**Kick-off: six-axis arc welding robot arm**

We sell to builders of welding cells. They bolt our arm into their own fixtures and put their name on the cell. They need a floor-standing six-axis arm for gas-shielded arc welding. We plan 400 a year.

What they ask for:
- Payload 5 kg including the torch. Its centre of mass is up to 150 mm beyond the tool face and 40 mm off its axis.
- Reach 1,423 mm, from the foot's turning axis to the wrist centre.
- A wire feeder with accessories, 12 kg in all, rides on the arm.
- The arm turns at least 140° each way about its foot, and the tool end bends at least 125° each way.
- A pipe end is welded all round in one pass.
- At least 140°/s on the three main axes and 350°/s on the wrist axes.
- It returns to a taught point within ±0.05 mm.
- The front half of the arm passes a 220 mm gap between clamps. No cable hangs outside it to snag.
- It weighs at most 150 kg with feeder and torch, and holds still when power fails.
- IP54, among spatter and grinding dust.

Fixed interfaces:
- Floor: four M16 bolts on a 406 mm circle.
- Tool face: 50 mm bore, six M4 and a 4 mm dowel on a 62 mm circle.
- Supply: 400 V from a separate cabinet, which also holds the drives.

Works cost should stay under €13,000 an arm, and tools and patterns under €150,000 in all.

We have machining, sheet metal, welding, painting and assembly in house. Around us are foundries of every kind, forges, plastics and rubber moulders, gear cutters, heat treaters, grinders, extruders and electronics assemblers.

# The design

**The cable decides the wrist**

The demand that shapes this arm is that no cable may hang outside its front half. The torch cable must run down the middle, so I carry the tool face's 50 mm bore back through the whole forearm. The wrist becomes an open fork, in which the cable arches from the forearm's mouth to the tool.

The usual way to drive such a wrist is with nested tubes from motors behind the elbow. Round a 55 mm guide tube, two more tubes with 3 mm walls and 2 mm gaps reach 75 mm, and the roll shaft still has to go round them. The roll reducer would grow with it. Instead I lay both wrist motors across the forearm, above the guide tube, and run one belt down each prong. The motors are 110 mm long and fit between the belt rooms. The casting is 175 mm wide and the covers add 10 mm a side: 195 mm against the 220 mm gap.

A5 gets a flat strain wave reducer of 80:1 in the near prong, and a thin ball bearing steadies the wrist in the far one. A6 runs through a 2.5:1 belt, a mitre pair on the bend axis and a 17:77 spur pair round the bore, 11.3:1 in all. A swivel passes current, gas and wire to the torch, so A6 turns endlessly and a pipe takes one pass.

The payload at 124 + 150 mm from the bend axis gives 5 × 9.81 × 0.274 = 13.4 N m. A5 has 24 N m rated, and A4, which sees the same moment with the wrist bent square, has 40. On A6, 40 mm off the axis gives 2.0 N m against 6. Its ring gear is split, and four springs twist the halves apart with 2.3 N m, so that this load doesn't open the backlash.

**What the shoulder lifts**

The reach splits into 150 mm from A1 to A2, 600 mm of link, and √(651² + 170²) = 673 mm from A3 to the wrist: 1,423 mm.

The feeder could stand on the column, but the wire would then be pushed across two more joints. On the elbow its 12 kg costs 12 × 9.81 × 0.6 = 71 N m at A2, which I accept. With estimated masses of 18 kg for the link, 32 for the elbow with everything on it, 12 for the forearm and 3 for the wrist, A2 holds 9.81 × (18 × 0.3 + 32 × 0.6 + 12 × 1.0 + 3 × 1.35 + 5 × 1.55) ≈ 475 N m outstretched. A 1.8 kW motor of 5.7 N m through a cycloidal reducer of 121:1 gives 690 N m before losses. I rate the axis at 550 N m, within the reducer's 600. A spring balancer would relieve it, but on these estimates the motor carries the static load alone, so I leave it out.

A3 sees about 115 N m from forearm, wrist and payload, and at worst some 30 more from the elbow's own offset. A2 then holds about 505 of its 550, and 8% is too little to trust on estimated masses. Its motor and 105.3:1 give 2.4 × 105.3 = 253 N m before losses, and I rate it at 185 because the reducer is good for 200. A1 lifts nothing and only accelerates: 3.8 × 123.5 = 469 N m before losses, rated at 375.

A1 and A3 have hollow reducers, each with its motor beside it on a spur pair, so the harness can go up the middle. A2's motor sits straight on its reducer, which is simpler; the harness crosses the shoulder in a hose, where outside cables are allowed.

The link bolts to A2 with twelve M10 on an 84 mm circle. At 40 kN each and a friction of 0.15 they hold 12 × 40,000 × 0.042 × 0.15 = 3,000 N m, twice the 12 × 121 = 1,450 N m of the brake. Cast aluminium won't bear those heads directly, so a hard steel ring spreads them.

**Castings within the tooling budget**

Column, link, elbow and forearm are hollow, with bores in several directions. Die-casting tools for parts this size would use up the €150,000, and welded boxes would distort and still need every seat machined. I sand cast them in A356, heat treated to T6. Sand cores form the cable ways; the price is 1.5° of draft, 3 mm of stock on machined faces and walls of 6 to 9 mm. The column cover is cast too. The base is cast iron: the mass limit allows it, and weight at the floor does no harm. The wrist body is small and has round walls without draft, so it is investment cast.

The two forearm covers are moulded in PC-ABS, because each needs nine screw bosses and an even rim for its seal. Shafts, rings and flanges are turned, and plates are laser cut. The spur gears are hobbed and case-hardened but not ground, which saves money and costs accuracy. The A1 pair keeps 0.15 mm of backlash: 0.15 / 57 / 32.5 × 1,423 = 0.12 mm at full reach when the arm reverses.

Motors, reducers, bearings, seals, belts, feeder, swivel and torch are bought. The roll reducer's 56 mm bore has to be made to order.

**Twelve leads and four stops**

Each motor has a power lead and a resolver lead. All twelve rise through A1, from a loose half loop under the deck: 155° over 640 mm is 240° a metre, and the cable is made for 360. Eight cross A2 in the hose, run up inside the link and leave through A3 into a free loop of 490 mm, which takes 140° each way, or 290° a metre. Four go on in three turns round the roll shaft and into the forearm.

A1, A2, A3 and A5 end on polyurethane, 1 to 2° past their range. I give A5 140° each way, because a bent torch neck uses up some of the angle. At that bend the torch mount would run into a flat forearm roof, so the roof's lip is dished to a saddle. In the same way the back of the link is rebated where it swings down beside the column cover.

**Building and servicing it**

The arm grows from the floor up: base, A1 reducer with column, A2 drive, link, elbow, forearm, wrist, with the harness drawn on link by link. The A1 motor and its plugs come out through a hatch in the column cover. Belt motors sit on slotted plates for tensioning. Every axis is zeroed with a pin or a pinned gauge across its joint.

**The check**

- Payload: met on static torque on every axis but A2, where it isn't shown. Its load has to be summed again from the pieces' real masses; if 550 N m doesn't cover it, the balancer must come in. I estimate 0.6 mm of forearm sag under 5 kg, to be tested.
- Reach: met, 1,423 mm.
- Feeder load of 12 kg: included in A2's 505 N m, and open with it. The feeder's own 3.8 kg hang on its bracket; the accessories belong on the four M8 threads on top of the elbow.
- Swing and bend: met, 155° against 140° and 140° against 125° each way. With this torch A3 must stop early when the link is upright, and the controller has to keep the torch off the column.
- Pipe in one pass: met, A6 is endless.
- Speed: the ratios are set for 156, 156 and 227°/s, and for 390°/s and more at the wrist. The motors of A3, A4 and A5 then turn at 4,000 to 5,200 rpm, well above their nominal 3,000, so their makers must confirm the speed, and then this is to be tested.
- Return within ±0.05 mm: to be tested, and only with points approached from one side, because of A1's 0.12 mm. That is how a robot's repeatability is measured (ISO 9283).
- The 220 mm gap: met with A4 at zero, 195 mm; missed with the forearm rolled part-way, when its corners need more. A slimmer forearm would need other motors, so I ask you: is it enough if A4 stays at zero in the gap? Cables inside the front half: met.
- Mass: met by estimate, 132 kg with feeder and torch against 150.
- Holding without power: met, every motor has a spring brake, and A2's holds 1,450 N m against 505 at worst.
- IP54: to be tested. Gaskets, lip seals and slit rubber blocks close the cable ways and grease rooms. A4's motor plate has no gasket, and dry it would let dust and spray into the belt case. So plate and motor flange must be bedded on sealant, the plate afresh each time the belt is tensioned; the model doesn't have this yet. Spatter on the PC-ABS covers and on the cable in the open fork is to be tested too; if it burns in, they need metal covers and a sleeve.
- Floor, tool face and 400 V supply: met, with four M16 on 406 mm, a 50 mm bore with six M4 and a 4 mm dowel on 62 mm, and the drives in the cabinet.
- 400 a year, €13,000 and €150,000: not costed, so quotes are needed. Sand casting, unground spur gears, no balancer and a direct A2 drive serve them.

Some weak spots stay open. A4 has no hard stop, only the controller's limit; it needs a stop or a safety-rated limit. A full-speed overrun on A1 destroys its buffer, and the arm must then be overhauled; whether the lugs hold has to be worked out. Bending A5 also turns A6, which the controller has to take out. Hard on the A5 stop, the torch has only about 2 mm to the saddle by design, and the scatter of a sand casting can use up most of that, so the saddle must be deepened or milled.

The model that follows doesn't have a slimmer forearm, and I can't release it before you have answered on the gap and these points are closed.

design.py (build123d, millimetres) builds the pieces and their assembly, and ends with product, the parts list, where each made piece names the folder of its shop programs. Its other words: bodies: what moves as one, the first standing still; joins: how the copies of a body hold; joints: a tree, each at 0 in the pose drawn; couples: gears, screws, belts and cables; cables: drawn only; order: each copy with the way it comes from, and how far; show: about six seconds of the product at work; stands: false if it is held, hung or bolted down; mounted: what a wall, door or bench holds; carries: the load of its use; yearly: how many are made in a year; spec: the ratings, loads, sizes and flows of such a product; turn: leaves its place by turning; drives: what moves each axis; tools: tool points with their payload. Part 1 of 6:

FILE: design.py
"""Six-axis hollow-wrist arc welding robot: 5 kg, 1,423 mm, 126 kg."""
import math
from collections import namedtuple
from functools import cache
from itertools import accumulate

from build123d import *


# ---------------------------------------------------------------- Skeleton
SHOULDER_X, SHOULDER_Z = 150, 415  # A2 from the foot of A1
LINK = 600  # A2 to A3
RISE = 170  # A3 to the line of A4
FOREARM = 651  # A3 to the wrist centre, along A4
BASE_TURN = 5
STOCK = 3  # left on cast faces that are machined
FIT = 0.04  # comes off a spigot that centres in a bore
CASE_FIT = 0.1  # comes off a reducer's pilot in a seat too large for the boring head
PRESS, SHRINK = 0.04, 0.09  # added to a pressed seat, and to a large milled one whose ring goes on warm
BEARING_FIT = 0.01  # interference under a bearing's ring
CLAMP = 0.2  # stays open under a ring that clamps a bearing
LEAD, EDGE_BREAK = 0.5, 0.3  # lead-in chamfer; what comes off a milled edge that a hand meets
DRAFT, BLEND = 1.5, 3  # the castings' walls lean, and feet and pedestal are blended in

# ---------------------------------------------------------------- Threads and holes
PITCH = {3: 0.5, 4: 0.7, 5: 0.8, 6: 1, 8: 1.25, 10: 1.5, 12: 1.75}
CLEARANCE = {3: 3.4, 4: 4.5, 5: 5.5, 6: 6.6, 8: 9, 10: 11, 12: 13.5}
TAP_DRILL = {3: 2.5, 4: 3.3, 5: 4.2, 6: 5, 8: 6.8, 10: 8.5, 12: 10.2}
COUNTERBORE = {3: 6.5, 4: 8, 5: 10, 6: 11, 8: 15, 10: 18, 12: 20}
CAP_HEAD = {3: (5.5, 2.5), 4: (7, 3), 5: (8.5, 4), 6: (10, 5), 8: (13, 6), 10: (16, 8), 12: (18, 10)}  # ISO 4762: head, key
BUTTON_HEAD = {3: (5.7, 1.65, 2), 4: (7.6, 2.2, 2.5), 5: (9.5, 2.75, 3), 6: (10.5, 3.3, 4)}  # ISO 7380: head, height, key
PLUG, PLUG_PITCH, PLUG_LENGTH = 10, 1, 8  # DIN 906 taper plugs
CORD, CORD_SQUEEZED = 1.5, 1.15  # O-rings under motor flanges and reducer carriers
GASKET, GASKET_SQUEEZED = 1, 0.8
FOAM, FOAM_SQUEEZED = 3, 2  # under the plastic covers, which can't press a rubber gasket
RUBBER_SHEET, SEAL_SQUEEZE, BUSH_SQUEEZE, SLIT = 12, 1, 0.6, 0.5  # slit blocks seal the leads in the walls
ZERO_PIN, WRIST_ZERO_PIN, ZERO_DEPTH = 6, 4, 8  # each axis is zeroed by a pin across its joint
SUNK_HEAD = 2.24  # ISO 10642: head over thread diameter
WAYS = {"+X": (1, 0, 0), "-X": (-1, 0, 0), "+Y": (0, 1, 0), "-Y": (0, -1, 0), "+Z": (0, 0, 1), "-Z": (0, 0, -1)}
SUBTRACT, INTERSECT = Mode.SUBTRACT, Mode.INTERSECT

# A set of like holes. way points out of the mouth; kind is tap, tap through, port, drill, ream, counterbore or countersink.
Holes = namedtuple("Holes", "kind way points size depth head", defaults=[0])
# A round seat, cut from the level "mouth" down to the level "floor" along way. fit: it centres something.
Seat = namedtuple("Seat", "way at d mouth floor fit", defaults=[False])


def point(axis, level, a=0, b=0):
    """A point at a level along an axis; a and b are the two other coordinates in the order x, y, z."""
    return {"X": (level, a, b), "Y": (a, level, b), "Z": (a, b, level)}[axis[-1]]


def polar(r, angle, at=(0, 0)):
    return at[0] + r * math.cos(math.radians(angle)), at[1] + r * math.sin(math.radians(angle))


def circle_of(pcd, count, start=0, at=(0, 0)):
    return [polar(pcd / 2, start + 360 * k / count, at) for k in range(count)]


def corners(w, h, at=(0, 0)):
    return [(at[0] + i * w / 2, at[1] + j * h / 2) for i, j in ((1, 1), (-1, 1), (-1, -1), (1, -1))]


def holes(kind, way, level, spots, size, depth, head=0):
    return Holes(kind, way, [point(way, level, *s) for s in spots], size, depth, head)


def cord_step(way, level, bore_d, at=(0, 0)):
    """The step in a face that takes an O-ring of that bore."""
    return Seat(way, at, bore_d + 2 * CORD + 0.4, level, level - CORD_SQUEEZED * sum(WAYS[way]))


def facing(way, at=(0, 0, 0), turn=0):
    """The place at a point whose z looks along way, turned about it."""
    return Plane(at, x_dir=(0, 1, 0) if way[-1] == "X" else (1, 0, 0), z_dir=WAYS[way]).location * Rot(0, 0, turn)


def lead_ins(h):
    """The chamfered mouths of a set of reamed holes."""
    axis, out = "XYZ".index(h.way[1]), sum(WAYS[h.way])
    return [Seat(h.way, p[:axis] + p[axis + 1:], h.size, p[axis], p[axis] - out, True) for p in h.points]


def across(axis, level):
    """The sketch plane square to an axis, with its coordinates in the order x, y, z."""
    return {"X": Plane.YZ.offset(level), "Y": Plane.XZ.offset(-level), "Z": Plane.XY.offset(level)}[axis]


def taper(height):
    return abs(height) * math.tan(math.radians(DRAFT))


# ---------------------------------------------------------------- Features
def outline(points, plane=Plane.XY):
    """A face from corners (a, b) or (a, b, radius)."""
    face = Face(Wire.make_polygon([(p[0], p[1], 0) for p in points]))
    for p in points:
        if len(p) > 2 and p[2]:
            face = face.fillet_2d(p[2], [face.vertices().sort_by_distance((p[0], p[1], 0))[0]])
    return face.moved(plane.location)


def inset(points, by):
    """The same corners, moved inward."""
    n = len(points)
    side = math.copysign(1, sum(points[k - 1][0] * points[k][1] - points[k][0] * points[k - 1][1] for k in range(n)))
    moved = []
    for k, p in enumerate(points):
        here = Vector(p[:2])
        before, after = (here - Vector(points[k - 1][:2])).normalized(), (Vector(points[(k + 1) % n][:2]) - here).normalized()
        shift = Vector(-before.Y - after.Y, before.X + after.X) * (side * by / (1 + before.dot(after)))
        convex = math.copysign(1, before.cross(after).Z * side)
        moved.append((p[0] + shift.X, p[1] + shift.Y, max(p[2] - by * convex, 2) if len(p) > 2 and p[2] else 0))
    return moved


def oblong(a0, a1, b0, b1, radius=0):
    return [(a0, b0, radius), (a1, b0, radius), (a1, b1, radius), (a0, b1, radius)]


def slot(at, length, width):
    return oblong(at[0] - length / 2, at[0] + length / 2, at[1] - width / 2, at[1] + width / 2, width / 2 - 0.05)


def turned_by(points, angle):
    return [(*polar(math.hypot(a, b), angle + math.degrees(math.atan2(b, a))), *more) for a, b, *more in points]


def sector(inner, outer, start, end, at=(0, 0), radius=0):
    return [(*polar(r, a, at), radius) for r, a in ((inner, start), (outer, start), (outer, end), (inner, end))]


def prism(axis, points, start, end, mode=Mode.ADD):
    """An outline extruded along an axis from one level to another."""
    extrude(outline(points, across(axis, start)), amount=abs(end - start), dir=point(axis, math.copysign(1, end - start)), mode=mode)


def lofted(axis, sections, mode=Mode.ADD, ruled=True):
    """A body through outlines, given as (level, corners)."""
    loft([outline(points, across(axis, level)) for level, points in sections], ruled=ruled, mode=mode)


def drafted(axis, points, start, end, mode=Mode.ADD):
    """An outline extruded with draft: it narrows toward the end."""
    lofted(axis, [(start, points), (end, inset(points, taper(end - start)))], mode)


def broken(profile):
    """A turned profile (radius, level) or (radius, level, chamfer), with its chamfers worked in."""
    points = []
    for k, p in enumerate(profile):
        if len(p) > 2:
            for q in (profile[k - 1], profile[(k + 1) % len(profile)]):
                share = p[2] / math.dist(p[:2], q[:2])
                points.append((p[0] + (q[0] - p[0]) * share, p[1] + (q[1] - p[1]) * share))
        else:
            points.append(p)
    return points


def spun(profile, axis="Z", at=(0, 0), arc=360):
    """The solid of a profile (radius, level) about a line along an axis."""
    face = Face(Wire.make_polygon([point(axis, level, at[0] + r, at[1]) for r, level in broken(profile)]))
    return Solid.revolve(face, arc, Axis(point(axis, 0, *at), point(axis, 1)))


def revolved(profile, axis="Z", at=(0, 0), mode=Mode.ADD, arc=360):
    add(spun(profile, axis, at, arc), mode=mode)


def disc(axis, d, start, end, at=(0, 0), mode=Mode.ADD, end_d=None):
    revolved([(0, start), (d / 2, start), ((end_d or d) / 2, end), (0, end)], axis, at, mode)


def seat_profile(s):
    out = 1 if s.way[0] == "+" else -1
    mouth = [(s.d / 2, s.mouth - out * LEAD), (s.d / 2 + LEAD, s.mouth)] if s.fit else [(s.d / 2, s.mouth)]
    return [(0, s.floor), (s.d / 2, s.floor), *mouth, (0, s.mouth)]


def bore(*seats):
    """Cuts seats; one that centres something gets a lead-in."""
    add([spun(seat_profile(s), s.way[1], s.at) for s in seats], mode=SUBTRACT)


def drilled_depth(h):
    return h.depth + 2.5 * PITCH[h.size]


def hole_profile(h):
    r = h.size / 2
    if h.kind == "tap":
        core = TAP_DRILL[h.size] / 2
        return [(r, 0), (r, -h.depth), (core, -h.depth), (core, -drilled_depth(h)), (0, -drilled_depth(h) - 0.36 * core)]
    if h.kind == "counterbore":
        wide, r = COUNTERBORE[h.size] / 2, CLEARANCE[h.size] / 2
        return [(wide, 0), (wide, -h.head), (r, -h.head), (r, -h.depth), (0, -h.depth)]
    if h.kind == "countersink":
        wide, r = SUNK_HEAD * r, CLEARANCE[h.size] / 2
        return [(wide, 0), (r, r - wide), (r, -h.depth), (0, -h.depth)]
    return [(r, 0), (r, -h.depth), (0, -h.depth)]


def drill(*sets):
    if sets:
        add([spun([(0, 0), *hole_profile(h)]).moved(facing(h.way, p)) for h in sets for p in h.points], mode=SUBTRACT)


def threads(*sets):
    """The tapped holes of a bought unit, as the product lists them."""
    return [{"male": False, "d": h.size, "pitch": PITCH[h.size], "from": list(p), "to": list(Vector(p) - Vector(WAYS[h.way]) * h.depth)} for h in sets for p in h.points]


def turned(profile, *sets):
    with BuildPart() as piece:
        revolved(profile)
        drill(*sets)
    return piece.part


def ring_profile(bore_d, outer_d, start, end, edge=LEAD):
    return [(bore_d / 2, start, edge), (outer_d / 2, start, edge), (outer_d / 2, end, edge), (bore_d / 2, end, edge)]


# ---------------------------------------------------------------- Bought drives
# sockets: the way they look, and where those for power and resolver stand on the case's +x side: aside, and from the rear end
Motor = namedtuple("Motor", "frame length spigot pcd screw flange shaft reach key watts torque brake grams sockets", defaults=[None])
A1_MOTOR = Motor(90, 150, 70, 100, 6, 11, 16, 20, 5, 1200, 3.8, 4.5, 4300, ("+Z", (-14, 14), (14, 14)))
A2_MOTOR = Motor(110, 204, 95, 130, 8, 14, 19, 40, 6, 1800, 5.7, 12, 8200, ("+X", (18, 75), (2, 20)))
A3_MOTOR = Motor(80, 140, 70, 90, 5, 8, 16, 20, 5, 750, 2.4, 4.5, 3300, ("+Y", (0, 42), (0, 12)))
A4_MOTOR = Motor(60, 150, 50, 70, 4, 8, 14, 30, 5, 400, 1.27, 1.3, 1700, ("+Z", (14, 14), (-14, 14)))
WRIST_MOTOR = Motor(60, 110, 50, 70, 4, 8, 11, 25, 4, 200, 0.64, 1.3, 1250)
SPIGOT_HEIGHT, SHAFT_COLLAR = 3, 5
MOTOR_CORD, A2_MOTOR_CORD, CARRIER_CORD = 72, 97, 44  # bores of the O-rings that keep the grease in
A2_BODY, A2_CAP_D, A2_SOCKET_TOPS = 166, 84, (96, 84)

# Plugs for power and for the resolver. Their shells differ, so that neither enters the other's socket. A round plug locks with a coupling nut
# on its socket's thread (circular connectors M23, M17, M16 and M12)
Plug = namedtuple("Plug", "thread pitch nut body length")
MOTOR_PLUGS, A2_PLUGS = (Plug(17, 1, 21, 17, 34), Plug(12, 1, 15, 13, 28)), (Plug(23, 1, 28, 14, 8), Plug(16, 0.75, 24, 14, 8))
SOCKET_OFF, SOCKET_STUB, SOCKET_WALL, SOCKET_KEY, NUT_GRIP, NUT_TOP = 16, 11, 2, 2, 8, 4  # an angled socket's axis lies so far off the case
FlatPlug = namedtuple("FlatPlug", "at body nose screw")
WRIST_PLUGS = FlatPlug(16, (22, 34), (14, 18), (7.5, 13.5)), FlatPlug(-11, (17, 34), (7, 22), (5, 14))
FLAT_PLUG, NOSE_LENGTH, NOSE_PLAY = 14, 5, 0.1

# Cycloidal reducers with their main bearings. The carrier's face is z = 0, the input looks up; grams of case, carrier and input;
# torque: rated, and for starting and stopping. A3's is a single-stage unit with a crossed roller bearing.
Reducer = namedtuple("Reducer", "outer body carrier length flange pcd count screw out_pcd out_count out_screw dowel_r hollow ratio grams torque")
A1_REDUCER = Reducer(222, 182, 150, 67, (29, 53), 204, 8, 8, 120, 6, 12, 60, 42, 32.5, (5450, 7600, 450), (490, 1225))
A2_REDUCER = Reducer(186, 156, 140, 61, (16, 38), 172, 12, 8, 84, 12, 10, 20, 0, 121, (2350, 6790, 160), (600, 1500))
A3_REDUCER = Reducer(140, 120, 104, 58, (15, 35), 130, 12, 5, 78, 6, 8, 39, 36, 69, (1750, 2950, 600), (200, 500))
INPUT_D, INPUT_PCD, INPUT_PILOT = 66, 58, 47  # the hollow inputs of A1 and A3 are alike
PILOT_DEPTH = 3
DOWEL_D, DOWEL_LENGTH, DOWEL_OUT = 10, 24, 11  # one dowel clocks each carrier; the screws' friction takes the torque

# Strain wave units: the input's face is z = 0, the output looks up. A4's wide bore is built to order.
Wave = namedtuple("Wave", "outer body output length flange pcd count screw input hollow ratio grams")
A4_REDUCER = Wave(128, 112, 103, 53, (9, 19), 120, 8, 4, 72, 56, 50, 2200)
A5_REDUCER = Wave(90, 72, 66, 38, (10, 18), 81, 8, 4, 24, 0, 80, 800)

# Bearings and lip seals: bore, outside, width.
ROLL_BEARING, FORK_BEARING, FLANGE_BEARING = (80, 120, 16), (40, 52, 7), (70, 90, 10)
INPUT_BEARING, NOSE_BEARING, POST_BEARING = (12, 28, 8), (8, 16, 4), (12, 24, 6)
TUBE_SEAL, A3_SEAL, ROLL_SEAL, GUIDE_SEAL = (40, 52, 7), (35, 52, 7), (100, 120, 8), (54, 65, 8)
FLANGE_SEAL, GEAR_SEAL = (75, 90, 8), (55, 63, 5)

# Spur pairs of A1 and A3
Spur = namedtuple("Spur", "wheel pinion")
A1_SPUR, A3_SPUR, SPUR_MODULE, SPUR_WIDTH = Spur(76, 20), Spur(58, 38), 1.5, 14
BACKLASH = 0.05  # the hob takes this share of the module off every tooth: 0.15 a pair here, of which the fits may take 0.07 and the quench 0.04
SPUR_CENTRES = SPUR_MODULE * sum(A1_SPUR) / 2
WHEEL_HUB = 2  # lifts the teeth off the reducer
A1_TUBE, A3_TUBE, TUBE_SEAT, TUBE_COLLAR = (36, 110), (31, 114), 40, 4  # the cable tubes: bore and length
LINER_BORE, TUBE_MOUTH = 32, 32  # A1's tube has an acetal liner; A3's holds the elbow's seal in its mouth

# Belts of 5 mm pitch: teeth of the driven pulley, of the motor's pulley and of the belt
Belt = namedtuple("Belt", "driven driver teeth width")
BELT_PITCH, BELT_LAND, BELT_BACK, BELT_TOOTH, GROOVE_D = 5, 0.57, 1.2, 2, 3.2
A4_BELT, A5_BELT, A6_BELT = Belt(48, 32, 92, 15), Belt(24, 24, 125, 9), Belt(40, 16, 160, 9)
WRIST_BELT_OUT, A4_BELT_OUT, STUB_D, STUB_KEY = 25, 36, 12, 4  # from a motor's flange to its belt's middle; the driven shafts' ends
PLATE_SHEET = 5  # each belt's motor stands on a plate that slides in slots to tension it

# Harness: each motor has a lead for power and brake and one for resolver and winding sensor. The leads lie in rows of four.
POWER_D, RESOLVER_D, EARTH_D = {1: 7, 2: 7, 3: 6.5, 4: 6, 5: 5.5, 6: 5.5}, 5, 3
LANE, SPREAD = 6.8, 1.15  # they fan out a little in the elbow's seal
LANES = {(3, True): (-0.5, 0.5), (3, False): (-1.5, 0.5), (4, True): (-0.5, -0.5), (4, False): (-1.5, -0.5),
         (5, True): (0.5, -0.5), (5, False): (1.5, -0.5), (6, True): (0.5, 0.5), (6, False): (1.5, 0.5)}
HOSE_D, PORT_D, GLAND_BORE, GLAND_D, GLAND_LENGTH = 34.5, 40, 30, 44, 30  # a corrugated hose NW 29 guards them across A2
GLAND_FLANGE, GLAND_SPOTS = (50, 70, 6), [(0, -28), (0, 28)]


def lead_d(number, power):
    return POWER_D[number] if power else RESOLVER_D


def shifted(points, by):
    return [(p[0] - by[0], p[1] - by[1], *p[2:]) for p in points]


def gland_spots(at):
    return [(at[0] + a, at[1] + b) for a, b in GLAND_SPOTS]


def pitch_radius(teeth):
    return teeth * BELT_PITCH / (2 * math.pi)


def belt_centres(belt):
    r1, r2, centres = pitch_radius(belt.driven), pitch_radius(belt.driver), belt.teeth * BELT_PITCH / 2
    for _ in range(20):
        lean = math.asin((r1 - r2) / centres)
        centres = (belt.teeth * BELT_PITCH - r1 * (math.pi + 2 * lean) - r2 * (math.pi - 2 * lean)) / (2 * math.cos(lean))
    return centres


# ---------------------------------------------------------------- Base: origin on the floor
DRUM_R, DRUM_TOP, DRUM_INSIDE = 149, 156, 138
DECK_UNDER, DECK_TOP, DECK_BOSS, TUBE_Z = 35, 52, 54, 40
CARRIER_Z = DECK_BOSS - PILOT_DEPTH
FOOT_CIRCLE, FOOT_SEAT, FOOT_HOLE = 406, 18, 24
FOOT_PLAN = [(120, -48), (214, -32, 16), (231, -10, 22), (231, 10, 22), (214, 32, 16), (120, 48)]
FOOT_SIDE = [(110, -STOCK), (245, -STOCK), (245, 20), (183, 21, 14), (163, 47, 20), (110, 64)]
BOX_REAR, BOX_HALF, BOX_TOP, BOX_WALL = -256, 112, 118, 7
LID = (-252, -154, 103, 9)  # rear, front, half width, height
LID_OPENING = oblong(-236, -170, -87, 87, 10)
PLATE_OPENING = oblong(-80, 80, 28, 90, 10)
PLATE_SIZE, PLATE_Z, PANEL_SHEET = (200, 96), 59, 3
FLOOR_PLATE_D, FLOOR_PCD, FLOOR_RECESS, FLOOR_SHEET = 282, 256, 6, 2
WAY_SILL, WAY_HEIGHT = FLOOR_RECESS + 4, 24  # the harness's way through the drum: its sill backs the floor gasket's seat
BASE_LUG, COLUMN_LUG, STOP_TOP = 8.5, 9, 119  # A1's stop: each lug spans this angle to each side
A1_BUFFER = (116, 136, 6.5, 20)  # a polyurethane block on each side of the base's lug: radii, angle, height. It is met 1 degree past the range
A1_ZERO = polar(146, 125)
FEET = circle_of(FOOT_CIRCLE, 4, 45)
FLOOR_SPOTS = circle_of(FLOOR_PCD, 4, 45)
LID_SPOTS = corners(80, 188, ((LID[0] + LID[1]) / 2, 0))
PLATE_SPOTS = [(y, PLATE_Z + z) for y in (-91, 0, 91) for z in (-39, 39)]
LID_X = (LID[0] + LID[1]) / 2
STANDOFF, BOARD_SIZE, BOARD_SPOTS = 10, (60, 164, 1.6), corners(50, 154)
MOTOR_SOCKET, DATA_SOCKET = (-22, 82, 35), (56, 23)  # place along the plate and cut-out
SOCKET_SPOTS = corners(96, 24, (MOTOR_SOCKET[0], 0))
TIE_REACH = 10.9  # from the bundle in a cable tie to the screw in its eye
BASE_TIE_X, BASE_BUNDLE, BASE_EARTH = -176, (26, 23), (-200, -78)
BASE_UNDER_SEATS = [Seat("-Z", (0, 0), FLOOR_PLATE_D + 2, 0, FLOOR_RECESS), Seat("-Z", (0, 0), 146, DECK_UNDER - STOCK - 1, DECK_UNDER), Seat("-Z", (0, 0), 62, DECK_UNDER, TUBE_Z)]
A1_CARRIER_STEP = cord_step("+Z", CARRIER_Z, CARRIER_CORD)
BASE_TOP_SEATS = [Seat("+Z", (0, 0), 176, DECK_BOSS + STOCK + 1, DECK_BOSS), Seat("+Z", (0, 0), A1_REDUCER.carrier, DECK_BOSS, CARRIER_Z, True),
                  Seat("+Z", (0, 0), TUBE_SEAT, A1_CARRIER_STEP.floor, TUBE_Z, True),
                  *[Seat("+Z", at, 38, 26, FOOT_SEAT) for at in FEET], *[Seat("+Z", at, FOOT_HOLE, FOOT_SEAT, 0, True) for at in FEET]]
A1_CARRIER_HOLES = holes("drill", "-Z", DECK_UNDER, circle_of(A1_REDUCER.out_pcd, A1_REDUCER.out_count, 30), CLEARANCE[12], CARRIER_Z - DECK_UNDER)
A1_DOWEL_ANGLE = 60
A1_DOWEL_SLOT = turned_by(slot((A1_REDUCER.dowel_r, 0), DOWEL_D + 2, DOWEL_D + 0.02), A1_DOWEL_ANGLE)  # along the radius: the pilot alone centres the carrier
BASE_ZERO_HOLE = holes("ream", "+Z", DRUM_TOP, [A1_ZERO], ZERO_PIN, ZERO_DEPTH)
BASE_TOOLING = holes("port", "+Z", DECK_TOP, circle_of(220, 6, 30), PLUG, DECK_TOP - DECK_UNDER)  # clamp the base on the mill, and are plugged
BOX_FLOOR_HOLES = holes("tap through", "-Z", 0, [(BASE_TIE_X, BASE_BUNDLE[0] / 2 + TIE_REACH), BASE_EARTH], 5, BOX_WALL)
FLOOR_HOLES = holes("tap", "-Z", FLOOR_RECESS, FLOOR_SPOTS, 5, 11)
LID_HOLES = holes("tap", "+Z", BOX_TOP, LID_SPOTS, 5, 10)
PLATE_HOLES = holes("tap", "-X", BOX_REAR, PLATE_SPOTS, 5, 10)

# ---------------------------------------------------------------- Column: origin on the floor
TABLE_R, TABLE_UNDER, TABLE_TOP, TABLE_WALL = 180, 154, 183, 9
GATE_FLAT = 1.2 - TABLE_R  # where the casting's gate is milled off
POT_R, POT_FOOT, POT_UNDER = 133, 113, CARRIER_Z + A1_REDUCER.flange[1]  # the pot reaches down into the base
GEAR_ROOF, A1_MOTOR_Z = 137, 146
A1_MOTOR_ANGLE = 195
A1_MOTOR_AT = polar(SPUR_CENTRES, A1_MOTOR_ANGLE)
WELL = [(-117, -66, 16), (-60, -86, 12), (30, -86, 12), (30, 44, 12), (-85, 44, 12), (-121, 30, 6)]
BARREL_R, BARREL_NEAR, BARREL_FAR = 100, -71.5, 0
A2_CARRIER_Y = -75
SHOULDER = (SHOULDER_X, SHOULDER_Z)
PEDESTAL = [(TABLE_TOP - 5, oblong(43, 124, -69, 58, 10)), (312, oblong(45, 143, -69, -2, 10)), (400, oblong(59, 170, -69, -3, 10))]
RIB_FOOT, RIB_HEAD, RIB = (143, TABLE_TOP - 5), (218, 352), 9
RIB_SIDES = [(-52, -68), (47, -28)]  # y of each rib at its foot and at its head
SILL = [(120, TABLE_TOP - 1), (157, TABLE_TOP - 1), (155, TABLE_TOP + 3, 2), (148, TABLE_TOP + 3, 2), (146, TABLE_TOP + 8, 2), (120, TABLE_TOP + 8)]  # two steps between the ribs' feet
WEBS = [(-69, -59), (48, 58)]  # carry the pedestal's sides down to the pot
COVER_SPOTS, WING_SPOTS = [(-131, 53), (-62, 73), (38, 80)], [polar(162, 240), polar(162, 296)]  # screwed from above and from below
A2_RANGE, OVERRUN = (-90, 155), 1
STOP_R, STOP_ANGLE, STOP_D, STOP_LENGTH, STOP_END = 122, 107, 20, 70, -48  # A2's stop: a pin in the link meets a lug on the barrel at each end
A2_BUFFER = (STOP_D, 40, 22)  # the pin's sleeve: bore, outside, length
A2_CRUSH = 6  # so far past its range the link has pressed the sleeve flat
STOP_FACES = [(STOP_ANGLE - end + way * (OVERRUN + math.degrees(math.asin(A2_BUFFER[1] / 2 / STOP_R))), way) for end, way in zip(A2_RANGE, (1, -1))]
STOP_LUG, A2_ZERO_LUG = (-67, -8), (STOP_END + 4, STOP_END + 18)  # from and to, along y
A2_FLANGE_Y = A2_CARRIER_Y + A2_REDUCER.flange[1]
A2_FLOOR_Y = A2_CARRIER_Y + A2_REDUCER.length + 2
COLUMN_UNDER_SEATS = [Seat("-Z", (0, 0), A1_REDUCER.body, POT_UNDER, GEAR_ROOF, True), Seat("-Z", (0, 0), TUBE_SEAL[1], GEAR_ROOF, GEAR_ROOF + TUBE_SEAL[2], True),
                      Seat("-Z", (0, 0), TUBE_SEAL[0] + 4, GEAR_ROOF + TUBE_SEAL[2], A1_MOTOR_Z + STOCK + 1)]
A1_MOTOR_STEP = cord_step("+Z", A1_MOTOR_Z, MOTOR_CORD, A1_MOTOR_AT)
A1_MOTOR_SEAT = Seat("+Z", A1_MOTOR_AT, A1_MOTOR.spigot, A1_MOTOR_STEP.floor, GEAR_ROOF, True)
A1_MOTOR_PAD = oblong(A1_MOTOR_AT[0] - 47, A1_MOTOR_AT[0] + 47, A1_MOTOR_AT[1] - 47, A1_MOTOR_AT[1] + 47, 11)
BARREL_SEATS = [Seat("-Y", SHOULDER, A2_REDUCER.outer + 2, BARREL_NEAR, A2_FLANGE_Y), Seat("-Y", SHOULDER, A2_REDUCER.body, A2_FLANGE_Y, A2_FLOOR_Y, True)]
A2_MOTOR_STEP = cord_step("+Y", BARREL_FAR, A2_MOTOR_CORD, SHOULDER)
A2_MOTOR_SEAT = Seat("+Y", SHOULDER, A2_MOTOR.spigot, A2_MOTOR_STEP.floor, A2_FLOOR_Y, True)
A1_CASE_HOLES = holes("tap", "-Z", POT_UNDER, circle_of(A1_REDUCER.pcd, A1_REDUCER.count, 22.5), 8, 19)
A1_MOTOR_HOLES = holes("tap through", "+Z", A1_MOTOR_Z, circle_of(A1_MOTOR.pcd, 4, 45, A1_MOTOR_AT), 6, 14)
COVER_HOLES = holes("tap through", "+Z", TABLE_TOP, COVER_SPOTS, 5, TABLE_WALL)
WING_HOLES = holes("drill", "+Z", TABLE_TOP, WING_SPOTS, CLEARANCE[5], TABLE_WALL)
TABLE_TOOLING = holes("port", "+Z", TABLE_TOP, [polar(153, a) for a in (70, 110, 215, 275)], PLUG, TABLE_WALL)  # clamp the table on the mill, and are plugged
TABLE_ZERO_HOLE = holes("ream", "+Z", TABLE_TOP, [A1_ZERO], ZERO_PIN, TABLE_WALL)
BARREL_ZERO_HOLE = holes("ream", "+Y", A2_ZERO_LUG[1], [polar(STOP_R, STOP_ANGLE, SHOULDER)], ZERO_PIN, A2_ZERO_LUG[1] - A2_ZERO_LUG[0])
A2_CASE_HOLES = holes("tap", "-Y", A2_FLANGE_Y, circle_of(A2_REDUCER.pcd, A2_REDUCER.count, 15, SHOULDER), 8, 21)
A2_PORTS = holes("port", "+Y", BARREL_FAR, circle_of(132, 2, 70, SHOULDER), PLUG, BARREL_FAR - A2_FLOOR_Y)  # grease in and out
A1_PORTS = holes("port", "-Z", GEAR_ROOF, [(5, -55), (-50, 36)], PLUG, A1_MOTOR_Z + STOCK - GEAR_ROOF)
A2_MOTOR_HOLES = holes("tap through", "+Y", BARREL_FAR, circle_of(A2_MOTOR.pcd, 4, 45, SHOULDER), 8, BARREL_FAR - A2_FLOOR_Y)

# Column cover. It is bedded on sealant and stays on; the A1 motor, its plugs and the grease plugs are reached through the hatch
COVER_WALL, COVER_TOP, COVER_SEAM, COVER_DRAFT = 4, 306, -105, 2.2
HOOD_PLAN = [(-179, -123, 6), (40, -123, 6), (40, 70, 6), (-36, 70, 6), (-179, 21, 6)]
HOOD_END = [(-100, TABLE_TOP), (80, TABLE_TOP), (80, COVER_TOP), (-127, COVER_TOP), (-127, 237)]
WING_PLAN = oblong(-94, 122, -178, -72.5, 5)
WING_SIDE = [(-100, TABLE_TOP), (82, TABLE_TOP), (127, 224), (127, 264), (71, 288, 20), (42, 297, 20), (-36, 296, 6), (-63, 272, 6), (-100, 273)]
HATCH_SHEET, HATCH_RIM, HATCH_RIM_UNDER = 3, 11, 291
HATCH_SEAT = COVER_TOP - HATCH_SHEET - GASKET_SQUEEZED
HATCH = inset([(x, max(y, COVER_SEAM - 2.5), r) for x, y, r in HOOD_PLAN], 2.5)
HATCH_OPENING = [(x, y, 8) for x, y, _ in inset(HATCH, HATCH_RIM)]
HATCH_CORNERS = [p[:2] for p in inset(HATCH, 6.5)]
HATCH_SPOTS = HATCH_CORNERS + [tuple((a + b) / 2 for a, b in zip(*HATCH_CORNERS[k:k + 2])) for k in (0, 1)]
HATCH_HOLES = holes("tap through", "+Z", HATCH_SEAT, HATCH_SPOTS, 4, HATCH_SEAT - HATCH_RIM_UNDER)
HOSE_PAD, HOSE_FACE, HOSE_PORT, A2_PORT, A2_PORT_D, A2_LEADS_APART = (27, 296), 73, (0, 256), (-LANE, 205), 26, 9  # on the far wall
COVER_PORTS = [Seat("+Y", HOSE_PORT, PORT_D, HOSE_FACE, HOSE_FACE - 10, True), Seat("+Y", A2_PORT, A2_PORT_D, HOSE_FACE, HOSE_FACE - 10, True)]
COVER_GLAND_HOLES = holes("tap through", "+Y", HOSE_FACE, gland_spots(HOSE_PORT), 5, 10)
COVER_BORES = holes("drill", "+Z", TABLE_TOP + COVER_WALL, COVER_SPOTS, CLEARANCE[5], COVER_WALL)
WING_THREADS = holes("tap", "-Z", TABLE_TOP, WING_SPOTS, 5, 9)

# ---------------------------------------------------------------- Link arm: origin on A2
LINK_FACE, LINK_EDGE, LINK_PARTING, LINK_WALL = -170, -128, -100, 7
# height, rear, crease, front, inner face
LINK_ROWS = [(0, -74, 14, 94, -76), (70, -80, 6, 80, -76), (145, -91, 1, 60, -80), (220, -99, -2, 45, -85), (300, -104, -1, 36, -87),
             (380, -104, 2, 33, -87), (460, -98, 9, 38, -87), (530, -89, 20, 49, -87), (600, -74, 36, 68, -87)]
# The back of the bow is rebated on its inner side, and stays clear of the column cover with the link hard on its rear stop
REBATE_GAP, REBATE_ROUND, REBATE_RAMP, REBATE_KNEE = 4, 4, 30, 40  # it runs out up the link at that angle, over a knee of that radius
REBATE_Y, REBATE_FLOOR, REBATE_END = HOOD_PLAN[0][1] - REBATE_GAP, COVER_TOP + REBATE_GAP, HOOD_PLAN[0][0] - 10  # in the column's coordinates, with the link on that stop
REBATE = [(SHOULDER_X, REBATE_FLOOR), (REBATE_END, REBATE_FLOOR, REBATE_KNEE), polar(120, 180 + REBATE_RAMP, (REBATE_END, REBATE_FLOOR)), (SHOULDER_X, TABLE_TOP)]
LOWER_HUB, UPPER_HUB = (98, -105, -72.5), (80, -120, -86)  # radius, outer face, inner face
LOWER_TILT, UPPER_TILT = 16, -13  # the slopes and pockets lie square to the bow
LOWER_SLOPE, UPPER_SLOPE = (8, 72), (12, 72)  # from the axis, where the slope leaves the hub and where it meets the face
LOWER_POCKET, UPPER_POCKET = (58, 53, -96.5), (62, 48, -110)  # radius, flat from the axis, floor
CAP_SHEET = 1.5
A3_CARRIER_Y, A3_WEB_Y, SPIGOT_D, CHAMBER, HUB_LEADS_Y = -69, -82, 110, (49, 43), -98.5  # the chamber's radius and flat
ELBOW = (0, LINK)
LINK_PORT, LINK_PORT_Y, LINK_PAD_D, LINK_STOP = (-50, 185), -80, 74, polar(STOP_R, STOP_ANGLE)
A3_RANGE, LUG_ANGLE, A3_ZERO_R, A3_ZERO = (-200, 80), 105, 83, 30  # the lug's hole lines up with the elbow's at that angle of A3
# A3's stop: a lug on the spigot meets a polyurethane buffer on either side of a steel block, which is keyed in a slot of the elbow housing.
# A buffer takes an overrun at full speed, 53 J, in half its length with up to 20 kN, and is changed after that.
A3_LUG_ANGLE, A3_LUG_R, A3_LUG, LUG_TRACK = 90, 69, 8, 146  # its place, radius and angle to each side; inside this diameter the hub's face stays as cast
A3_CARRIER_STEP = cord_step("+Y", A3_CARRIER_Y, CARRIER_CORD, ELBOW)
SHOULDER_CAP_SPOTS = [(0, 0)]
ELBOW_CAP_SPOTS = [polar(55.5, UPPER_TILT + a, ELBOW) for a in (-30, 90, 210)]
LINK_INNER_SEATS = [Seat("+Y", (0, 0), A2_REDUCER.carrier, LOWER_HUB[2], A2_CARRIER_Y, True), Seat("+Y", ELBOW, A3_REDUCER.carrier, A3_CARRIER_Y + PILOT_DEPTH, A3_CARRIER_Y, True),
                    Seat("+Y", ELBOW, TUBE_SEAT, A3_CARRIER_STEP.floor, A3_WEB_Y, True),
                    Seat("+Y", LINK_PORT, LINK_PAD_D + 2, LINK_PORT_Y + STOCK, LINK_PORT_Y), Seat("+Y", LINK_PORT, PORT_D, LINK_PORT_Y, -95)]
STOP_SEAT = Seat("+Y", LINK_STOP, STOP_D, LOWER_HUB[2], STOP_END - STOP_LENGTH, True)
LINK_GLAND_HOLES = holes("tap through", "+Y", LINK_PORT_Y, gland_spots(LINK_PORT), 5, 13)
LINK_ZERO_HOLE = holes("ream", "+Y", UPPER_HUB[2], [polar(A3_ZERO_R, LUG_ANGLE, ELBOW)], ZERO_PIN, UPPER_HUB[2] - LINK_PARTING)
CHAMBER_FLOOR = A3_WEB_Y - 2
LINK_EARTH = polar(39, UPPER_TILT + 90, ELBOW)
LINK_EARTH_HOLE = holes("tap", "-Y", CHAMBER_FLOOR, [LINK_EARTH], 5, 8)
CHAMBER_SEAT = Seat("-Y", ELBOW, 50, CHAMBER_FLOOR, A3_WEB_Y)
# A2's twelve screws are tightened to 40 kN on a hard steel ring, which puts 125 MPa on the casting; they hold 3,000 N m, twice the brake's torque.
# A3's six are tightened to 22 kN on hard washers, and hold 770 N m.
A2_WEB_Y, WASHER_RING, A3_WASHER, A2_CARRIER_TURN = -83, (65, 103, 3), (8.4, 16, 1.6), LOWER_TILT + 180 / A2_REDUCER.out_count  # bore, outside, thickness
RING_RECESS = (WASHER_RING[0] - 1, WASHER_RING[1] + 1)
A2_CARRIER_HOLES = holes("drill", "+Y", A2_CARRIER_Y, circle_of(A2_REDUCER.out_pcd, A2_REDUCER.out_count, A2_CARRIER_TURN), CLEARANCE[10], A2_CARRIER_Y - A2_WEB_Y)
A3_CARRIER_SPOTS = circle_of(A3_REDUCER.out_pcd, A3_REDUCER.out_count, UPPER_TILT, ELBOW)
A3_CARRIER_HOLES = holes("drill", "+Y", A3_CARRIER_Y, A3_CARRIER_SPOTS, CLEARANCE[8], A3_CARRIER_Y - A3_WEB_Y)
A3_SPOT_FACES = holes("drill", "-Y", CHAMBER_FLOOR, A3_CARRIER_SPOTS, A3_WASHER[1] + 1, A3_WEB_Y - CHAMBER_FLOOR)
LINK_DOWEL_HOLES = [holes("ream", "+Y", A2_CARRIER_Y, [polar(A2_REDUCER.dowel_r, LOWER_TILT)], DOWEL_D + 0.02, A2_CARRIER_Y - LOWER_POCKET[2]),
                    holes("ream", "+Y", A3_CARRIER_Y, [polar(A3_REDUCER.dowel_r, UPPER_TILT - 30, ELBOW)], DOWEL_D + 0.02, A3_CARRIER_Y - CHAMBER_FLOOR)]
SHOULDER_CAP_HOLES = holes("tap", "-Y", LOWER_POCKET[2], SHOULDER_CAP_SPOTS, 3, 8)
ELBOW_CAP_HOLES = holes("tap", "-Y", UPPER_POCKET[2], ELBOW_CAP_SPOTS, 3, 8)

# ---------------------------------------------------------------- Elbow housing: origin on A3
ROLL = (0, RISE)
HOUSING_R, HOUSING_REAR, HOUSING_FRONT, HOUSING_WALL = 82, 20, 138, 7
HOUSING_SIDE = [(HOUSING_REAR - STOCK, RISE + 90), (HOUSING_REAR - STOCK, RISE), (72, 0), (66, -20), (112, -20, 14), (HOUSING_FRONT, 8, 14), (HOUSING_FRONT, RISE + 90)]
NECK_R, NECK_END, NECK_RING_END = 78, 209, 224
DRUM3_R, DRUM3_NEAR, A3_MOTOR_Y = 77, -84.5, 17
SHELF_TOP, SHELF_REAR, SHELF_NEAR = 77, -82, -78
A3_MOTOR_ANGLE = 20
A3_MOTOR_AT = polar(SPUR_CENTRES, A3_MOTOR_ANGLE)
A3_FLANGE_Y, A3_ROOF_Y = A3_CARRIER_Y + A3_REDUCER.flange[1], 8
MOTOR_BAY = (130, 84)  # front and top of the recess that the A3 motor stands in
A4_MOTOR_AT, A4_MOTOR_X, CASE_END, CASE_HALF = (belt_centres(A4_BELT), RISE), 73, 177, 45
A4_FACE_X = A4_MOTOR_X - PLATE_SHEET
BELT_FLOOR, A4_FACE_EDGE, A4_SLOTS = A4_FACE_X - 10, 92, (32, 79)
BELT_CASE = [(30, RISE - CASE_HALF - 3), (CASE_END - 15, RISE - CASE_HALF, 3), (CASE_END, RISE - CASE_HALF + 20, 3), (CASE_END, RISE + CASE_HALF - 20, 3), (CASE_END - 15, RISE + CASE_HALF, 3), (30, RISE + CASE_HALF + 3)]
BELT_ROOM = [(30, RISE - 41), (A4_MOTOR_AT[0] + 36, RISE - 33, 28), (A4_MOTOR_AT[0] + 36, RISE + 33, 28), (30, RISE + 41)]
A4_INPUT_X = 47
A4_FLANGE_X, A4_OUTPUT_X = A4_INPUT_X + A4_REDUCER.flange[1], A4_INPUT_X + A4_REDUCER.length
ROLL_FACE = NECK_END + 2  # the bearing stands proud, and centres the neck ring
ROLL_BEARING_X = ROLL_FACE - ROLL_BEARING[2]
BOSS_X, BOSS_Y, BOSS_TOP, BOSS_D = (41, 109), 49, RISE + 85, 18
COIL_WINDOW = oblong(102, 128, 42, 68, 6)
COIL_ROOM_R, COIL_LINER, COIL_NOTCH, LINER_GAP = 71.5, (84, 184, 1), (103, 129, -56, -19), 2  # a band lines the coil's room: from, to, thickness; its notch over the window
ELBOW_TIE_AT, TIE_HEADING, ELBOW_BUNDLE, POST_END = (-50, 42), 30, (27, 13), 48  # a post holds the leads at the end of their loop
TIE_POST = polar(ELBOW_BUNDLE[0] / 2 + TIE_REACH, TIE_HEADING + 90, ELBOW_TIE_AT)
SEAL_BOSS_D, SEAL_BOSS_END = 48, 30  # guards the cable tube's end and its lip seal
A3_BLOCK_ANGLE, A3_BLOCK = A3_LUG_ANGLE + 180 + sum(A3_RANGE) / 2, (57, 100, 18, 20)  # from and to along its radius, width, height
A3_BUFFER_R, A3_BUFFER_END = A3_REDUCER.outer / 2, 180 - (A3_RANGE[1] - A3_RANGE[0]) / 2 - OVERRUN - A3_LUG  # the angle from the block's middle at which the lug meets it
A3_BLOCK_Y, A3_BLOCK_SPOTS = DRUM3_NEAR + A3_BLOCK[3], [(78, 0), (92, 0)]
STOP_BOSS = turned_by([(60, -40), (A3_BLOCK[1], -22, 6), (A3_BLOCK[1], 22, 6), (60, 40)], A3_BLOCK_ANGLE)
STOP_SLOT = turned_by(oblong(A3_BLOCK[0], A3_BLOCK[1] + 12, -A3_BLOCK[2] / 2, A3_BLOCK[2] / 2), A3_BLOCK_ANGLE)
A3_BLOCK_HOLES = holes("tap", "-Y", A3_BLOCK_Y, turned_by(A3_BLOCK_SPOTS, A3_BLOCK_ANGLE), 6, 14)
A4_ZERO_R = 72
BELT_COVER_R, SHELF_FRONT = HOUSING_R - 5, 15
BRACKET_SPOTS = corners(20, 16, (-60, -41))
BELT_COVER_SPOTS = [*[polar(71.5, a, ROLL) for a in (60, 120, 180, 240, 300)], (152, RISE + 39), (152, RISE - 39)]
DRUM3_SEATS = [Seat("-Y", (0, 0), A3_REDUCER.outer + 1, DRUM3_NEAR, A3_FLANGE_Y), Seat("-Y", (0, 0), A3_REDUCER.body, A3_FLANGE_Y, A3_ROOF_Y, True),
               Seat("-Y", (0, 0), A3_SEAL[1], A3_ROOF_Y, A3_ROOF_Y + A3_SEAL[2], True), Seat("-Y", (0, 0), PORT_D, A3_ROOF_Y + A3_SEAL[2], SEAL_BOSS_END + 1)]
A3_MOTOR_STEP = cord_step("+Y", A3_MOTOR_Y, MOTOR_CORD, A3_MOTOR_AT)
A3_MOTOR_SEATS = [Seat("+Y", A3_MOTOR_AT, A3_MOTOR.spigot, A3_MOTOR_STEP.floor, A3_ROOF_Y, True), Seat("+Y", A3_MOTOR_AT, 63, A3_ROOF_Y, -12)]
A3_MOTOR_PAD = oblong(A3_MOTOR_AT[0] - 43, A3_MOTOR_AT[0] + 43, A3_MOTOR_AT[1] - 43, A3_MOTOR_AT[1] + 43, 11)
REAR_SEATS = [Seat("-X", ROLL, A4_REDUCER.outer + 2, HOUSING_REAR, A4_FLANGE_X), Seat("-X", ROLL, A4_REDUCER.body, A4_FLANGE_X, A4_FLANGE_X + 15, True),
              Seat("-X", A4_MOTOR_AT, 58, BELT_FLOOR, A4_FACE_X + STOCK)]

NECK_SEATS = [Seat("+X", ROLL, ROLL_BEARING[1], NECK_END, ROLL_BEARING_X, True), Seat("+X", ROLL, 108, ROLL_BEARING_X, ROLL_BEARING_X - 8)]
A3_CASE_HOLES = holes("tap", "-Y", A3_FLANGE_Y, circle_of(A3_REDUCER.pcd, A3_REDUCER.count, 0), 5, 12)
A3_MOTOR_HOLES = holes("tap", "+Y", A3_MOTOR_Y, circle_of(A3_MOTOR.pcd, 4, 45, A3_MOTOR_AT), 5, 11)
A3_PORTS = holes("port", "-Y", A3_ROOF_Y, [polar(44, 170), polar(44, -60)], PLUG, A3_MOTOR_Y - A3_ROOF_Y)
POST_HOLE = holes("tap", "+Y", POST_END, [TIE_POST], 5, 9)
ELBOW_ZERO_HOLE = holes("ream", "-Y", SHELF_NEAR, [polar(A3_ZERO_R, LUG_ANGLE + A3_ZERO)], ZERO_PIN, ZERO_DEPTH)
A4_CASE_HOLES = holes("tap through", "-X", A4_FLANGE_X, circle_of(A4_REDUCER.pcd, A4_REDUCER.count, 22.5, ROLL), 4, 14)
A4_PLATE_HOLES = holes("tap", "+X", A4_FACE_X, corners(*A4_SLOTS, A4_MOTOR_AT), 4, 9)
BELT_COVER_HOLES = holes("tap", "-X", HOUSING_REAR, BELT_COVER_SPOTS, 4, 10)
NECK_PCD = 136
NECK_HOLES = holes("tap", "+X", NECK_END, circle_of(NECK_PCD, 8, 22.5, ROLL), 5, 12)
BOSS_HOLES = holes("tap", "+Z", BOSS_TOP, [(x, y) for x in BOSS_X for y in (-BOSS_Y, BOSS_Y)], 8, 12)
BRACKET_HOLES = holes("tap", "+Z", SHELF_TOP, BRACKET_SPOTS, 6, 12)

# ---------------------------------------------------------------- Forearm: origin on A4, above A3
WRIST = (FOREARM, 0)
TIP_R, ARM_NEAR, ARM_FAR, ARM_WALL = 57, -85, 90, 6
ARM_SIDE = [(259, 8, 6), (259, 83, 10), (277, 104, 14), (425, 105, 300), (FOREARM - 3, 48), (FOREARM - 9, -50), (438, 6, 200)]
ROOT_X, ROOT_WALL_X, COLLAR_X, COLLAR_R = ROLL_FACE - PILOT_DEPTH, 228, 226, 68
KEEL = [(COLLAR_R, 290), (53, 405), (49, 456)]  # radius, place
MOUTH_X, MOUTH_D, ROOF_END, THROAT_HALF = 456, 80, 505, 47
NEAR_BOSS, NEAR_INSIDE, FAR_INSIDE, FAR_BOSS = -47, -60, 56, 72  # the prongs' inner faces leave room for the wrist's whole swing
FORK_PLAN = [(ROOF_END, -50, 4), (540, -53), (554, NEAR_INSIDE), (740, NEAR_INSIDE), (740, FAR_BOSS), (574, FAR_BOSS), (546, FAR_INSIDE), (ROOF_END, 50, 4)]
NEAR_FLOORS, FAR_FLOORS = (-58, -68), (63, 78)  # belt rooms: floor beside the motors and floor in the prong
ROOM_STEP = 462
MOTOR_HEIGHT = 59
MOTOR_PLATE = [(-50, -21, 5), (-32, -31, 5), (32, -31, 5), (50, -21, 5), (50, 21, 5), (32, 31, 5), (-32, 31, 5), (-50, 21, 5)]
A5_MOTOR_AT = (FOREARM - math.sqrt(belt_centres(A5_BELT) ** 2 - MOTOR_HEIGHT ** 2), MOTOR_HEIGHT)
A6_MOTOR_AT = (FOREARM - math.sqrt(belt_centres(A6_BELT) ** 2 - MOTOR_HEIGHT ** 2), MOTOR_HEIGHT)
PLATE_SLOTS = (82, 28)
A5_INPUT_Y = -76
A5_FLANGE_Y, CHEEK_FACE = A5_INPUT_Y + A5_REDUCER.flange[1], A5_INPUT_Y + A5_REDUCER.length
FORK_FLANGE_D, FORK_FLANGE_PCD, FORK_BORE = 94, 85, 74
SIDE_COVER, SIDE_WALL = 10, 2.5
SIDE_BORE = 4.8  # ISO 273 coarse for M4: takes up the scatter of the covers' shrinkage
SIDE_SPOTS = [(269, 18), (283, 94), (366, 96), (480, 81), (545, 64), (325, 16), (400, 16), (FOREARM - 48, -31), (FOREARM - 40, 48)]
SIDE_GATE = (470, 42)  # a pip in the middle of a cover's inside takes the gate, where nothing comes near its vestige
HAND_HOLES = (oblong(291, 351, 24, 84, 8), oblong(381, 446, 24, 84, 8))  # in the near and the far wall: each opens the rear face of the other side's motor, with its plugs
A5_RANGE, A5_PIN, A5_PIN_AT, A5_BUFFER = (-230, 50), (10, 40), (FOREARM - 55, 0), (10, 16, 12)  # A5's stop: a sleeved pin meets the wrist's cheek
A5_CRUSH = 6  # so far past its range the wrist has pressed the sleeve flat
# The roof's lip is dished to a saddle, which stays clear of the torch's mount and cone with the wrist hard on that stop
SADDLE = [(48, -140), (48, -174), (32, -242)]  # radius, place along A6
SADDLE_RIM, SADDLE_LIP = 4, [(ROOF_END, 73), (ROOF_END - 30, 40)]  # its rim is rounded, and its edge falls back toward the mouth
FORK_FLANGE_TURN, A5_ZERO_R, A4_ZERO_LUG = 62, FORK_FLANGE_PCD / 2, (14, 12)  # the flange's screws lie clear of the belt; the lug's diameter and length
ROLL_PCD, GUIDE_D, GUIDE_STOCK, GUIDE_BORE, SLEEVE_BORE = 67, 54, 55, 50, 90
LEAD_SLOT, LEAD_ANGLES, LEADS_APART = (20, 8), {5: 30, 6: 150}, 9  # a wrist motor's two leads pass one slot
BUSH_LENGTH = 20  # a slot's bush stands out toward the coil, where the leads flex
ROLL_PILOT, ROLL_OUT_PCD, ROLL_IN_PILOT, ROLL_IN_PCD, ROLL_PULLEY_WIDTH = 64, 94, 58, 65, 20
ROOT_SEAT = Seat("-X", (0, 0), GUIDE_STOCK + 1, ROOT_X, ROOT_WALL_X + STOCK + 1)
ROOT_HOLES = holes("drill", "-X", ROOT_X, circle_of(ROLL_PCD, 6), CLEARANCE[6], ROOT_WALL_X - ROOT_X)
LEAD_WAY = oblong(ROLL_PCD / 2 - LEAD_SLOT[1] / 2, ROLL_PCD / 2 + LEAD_SLOT[1] / 2, -LEAD_SLOT[0] / 2, LEAD_SLOT[0] / 2, LEAD_SLOT[1] / 2 - 0.05)
LEAD_WAYS = [turned_by(LEAD_WAY, angle) for angle in LEAD_ANGLES.values()]
ROOT_ZERO_HOLE = holes("ream", "-X", COLLAR_X, [(0, -A4_ZERO_R)], WRIST_ZERO_PIN, A4_ZERO_LUG[1])
PRONG_ZERO_HOLE = holes("ream", "+Y", FAR_FLOORS[1], [(FOREARM, -A5_ZERO_R)], WRIST_ZERO_PIN, FAR_FLOORS[1] - FAR_BOSS)
A5_PIN_HOLE = holes("ream", "-Y", NEAR_FLOORS[1], [A5_PIN_AT], A5_PIN[0], NEAR_BOSS - NEAR_FLOORS[1])
NEAR_SEATS = [Seat("-Y", WRIST, A5_REDUCER.outer + 2, NEAR_FLOORS[1] - 1, A5_FLANGE_Y), Seat("-Y", WRIST, A5_REDUCER.body, A5_FLANGE_Y, NEAR_BOSS, True)]
FAR_SEATS = [Seat("+Y", WRIST, FORK_FLANGE_D + 2, FAR_FLOORS[1] + STOCK + 1, FAR_FLOORS[1]), Seat("+Y", WRIST, FORK_BORE, FAR_FLOORS[1], FAR_BOSS, True)]
A5_CASE_HOLES = holes("tap through", "-Y", A5_FLANGE_Y, circle_of(A5_REDUCER.pcd, A5_REDUCER.count, 22.5, WRIST), 4, NEAR_BOSS - A5_FLANGE_Y)
FORK_FLANGE_HOLES = holes("tap through", "+Y", FAR_FLOORS[1], circle_of(FORK_FLANGE_PCD, 4, FORK_FLANGE_TURN, WRIST), 4, FAR_FLOORS[1] - FAR_BOSS)
A5_PLATE_HOLES = holes("tap through", "-Y", NEAR_FLOORS[0], corners(*PLATE_SLOTS, A5_MOTOR_AT), 4, 7)
A6_PLATE_HOLES = holes("tap through", "+Y", FAR_FLOORS[0], corners(*PLATE_SLOTS, A6_MOTOR_AT), 4, 7)
NEAR_COVER_HOLES = holes("tap", "-Y", ARM_NEAR, SIDE_SPOTS, 4, 9)
FAR_COVER_HOLES = holes("tap", "+Y", ARM_FAR, SIDE_SPOTS, 4, 9)

# ---------------------------------------------------------------- Wrist: origin at its centre, the flange looking down
RING_R, RING_TOP, RING_SEAM, RING_UNDER, FLANGE_Z = 57, -74, -96, -116, -124
FLUTES, FLUTE_D, FLUTE_DEPTH = 18, 6, 0.6
CHEEK_R, CHEEK_INSIDE, CHEEK_PILOT = 34, -26, 40
POST_PINION, RING_TEETH, RING_MODULE, MITRE_TEETH = 17, 77, 1, 22
POST_Y, POST_R, POST_TOP = RING_MODULE * (POST_PINION + RING_TEETH) / 2, 20, 26
MITRE_BACK, MITRE_FACE, MITRE_BORE, MITRE_HUB, MITRE_PIN = 19, 4.5, 10, 19, 16  # from the apex: back of the hub and cross pin
TRUNNION_END = FAR_BOSS + FORK_BEARING[2] + 0.5
ROOF_UNDER, GEAR_TOP, GEAR_SPLIT, GEAR_UNDER, BEARING_TOP = -81, -83, -86.5, -93, -94
POST_SHOULDER, POST_ROOM, SHIM = -70, 25, (22, 28, 0.5)  # DIN 988 shims, picked at assembly, set the mitres' mesh and take out the end play
NOSE_Y = POST_Y - POST_ROOM / 2  # a second bearing in the post's wall steadies the input shaft beyond its gear
LINER_SEAT, LINER_SPOTS, SWIVEL_D, SWIVEL_TOP, SWIVEL_UNDER = 51, circle_of(71, 2), 40, -98, -118
RING_PCD, GEAR_PCD, TOOL_PCD = 102, 63, 62  # the tool flange: bore 50, six M4 and a dowel on 62
SET_ANGLE = 125  # of the split gear's set-up pin and of the grease port over it
GEAR_SPOTS = circle_of(GEAR_PCD, 8, SET_ANGLE + 22.5)
CHEEK_SPOTS, CHEEK_DOWEL, CHEEK_PIN = [polar(28, a) for a in (-14, 14, 166, 194)], polar(28, 90), (5, 16)
SEAL_FLOOR = ROOF_UNDER + GEAR_SEAL[2]
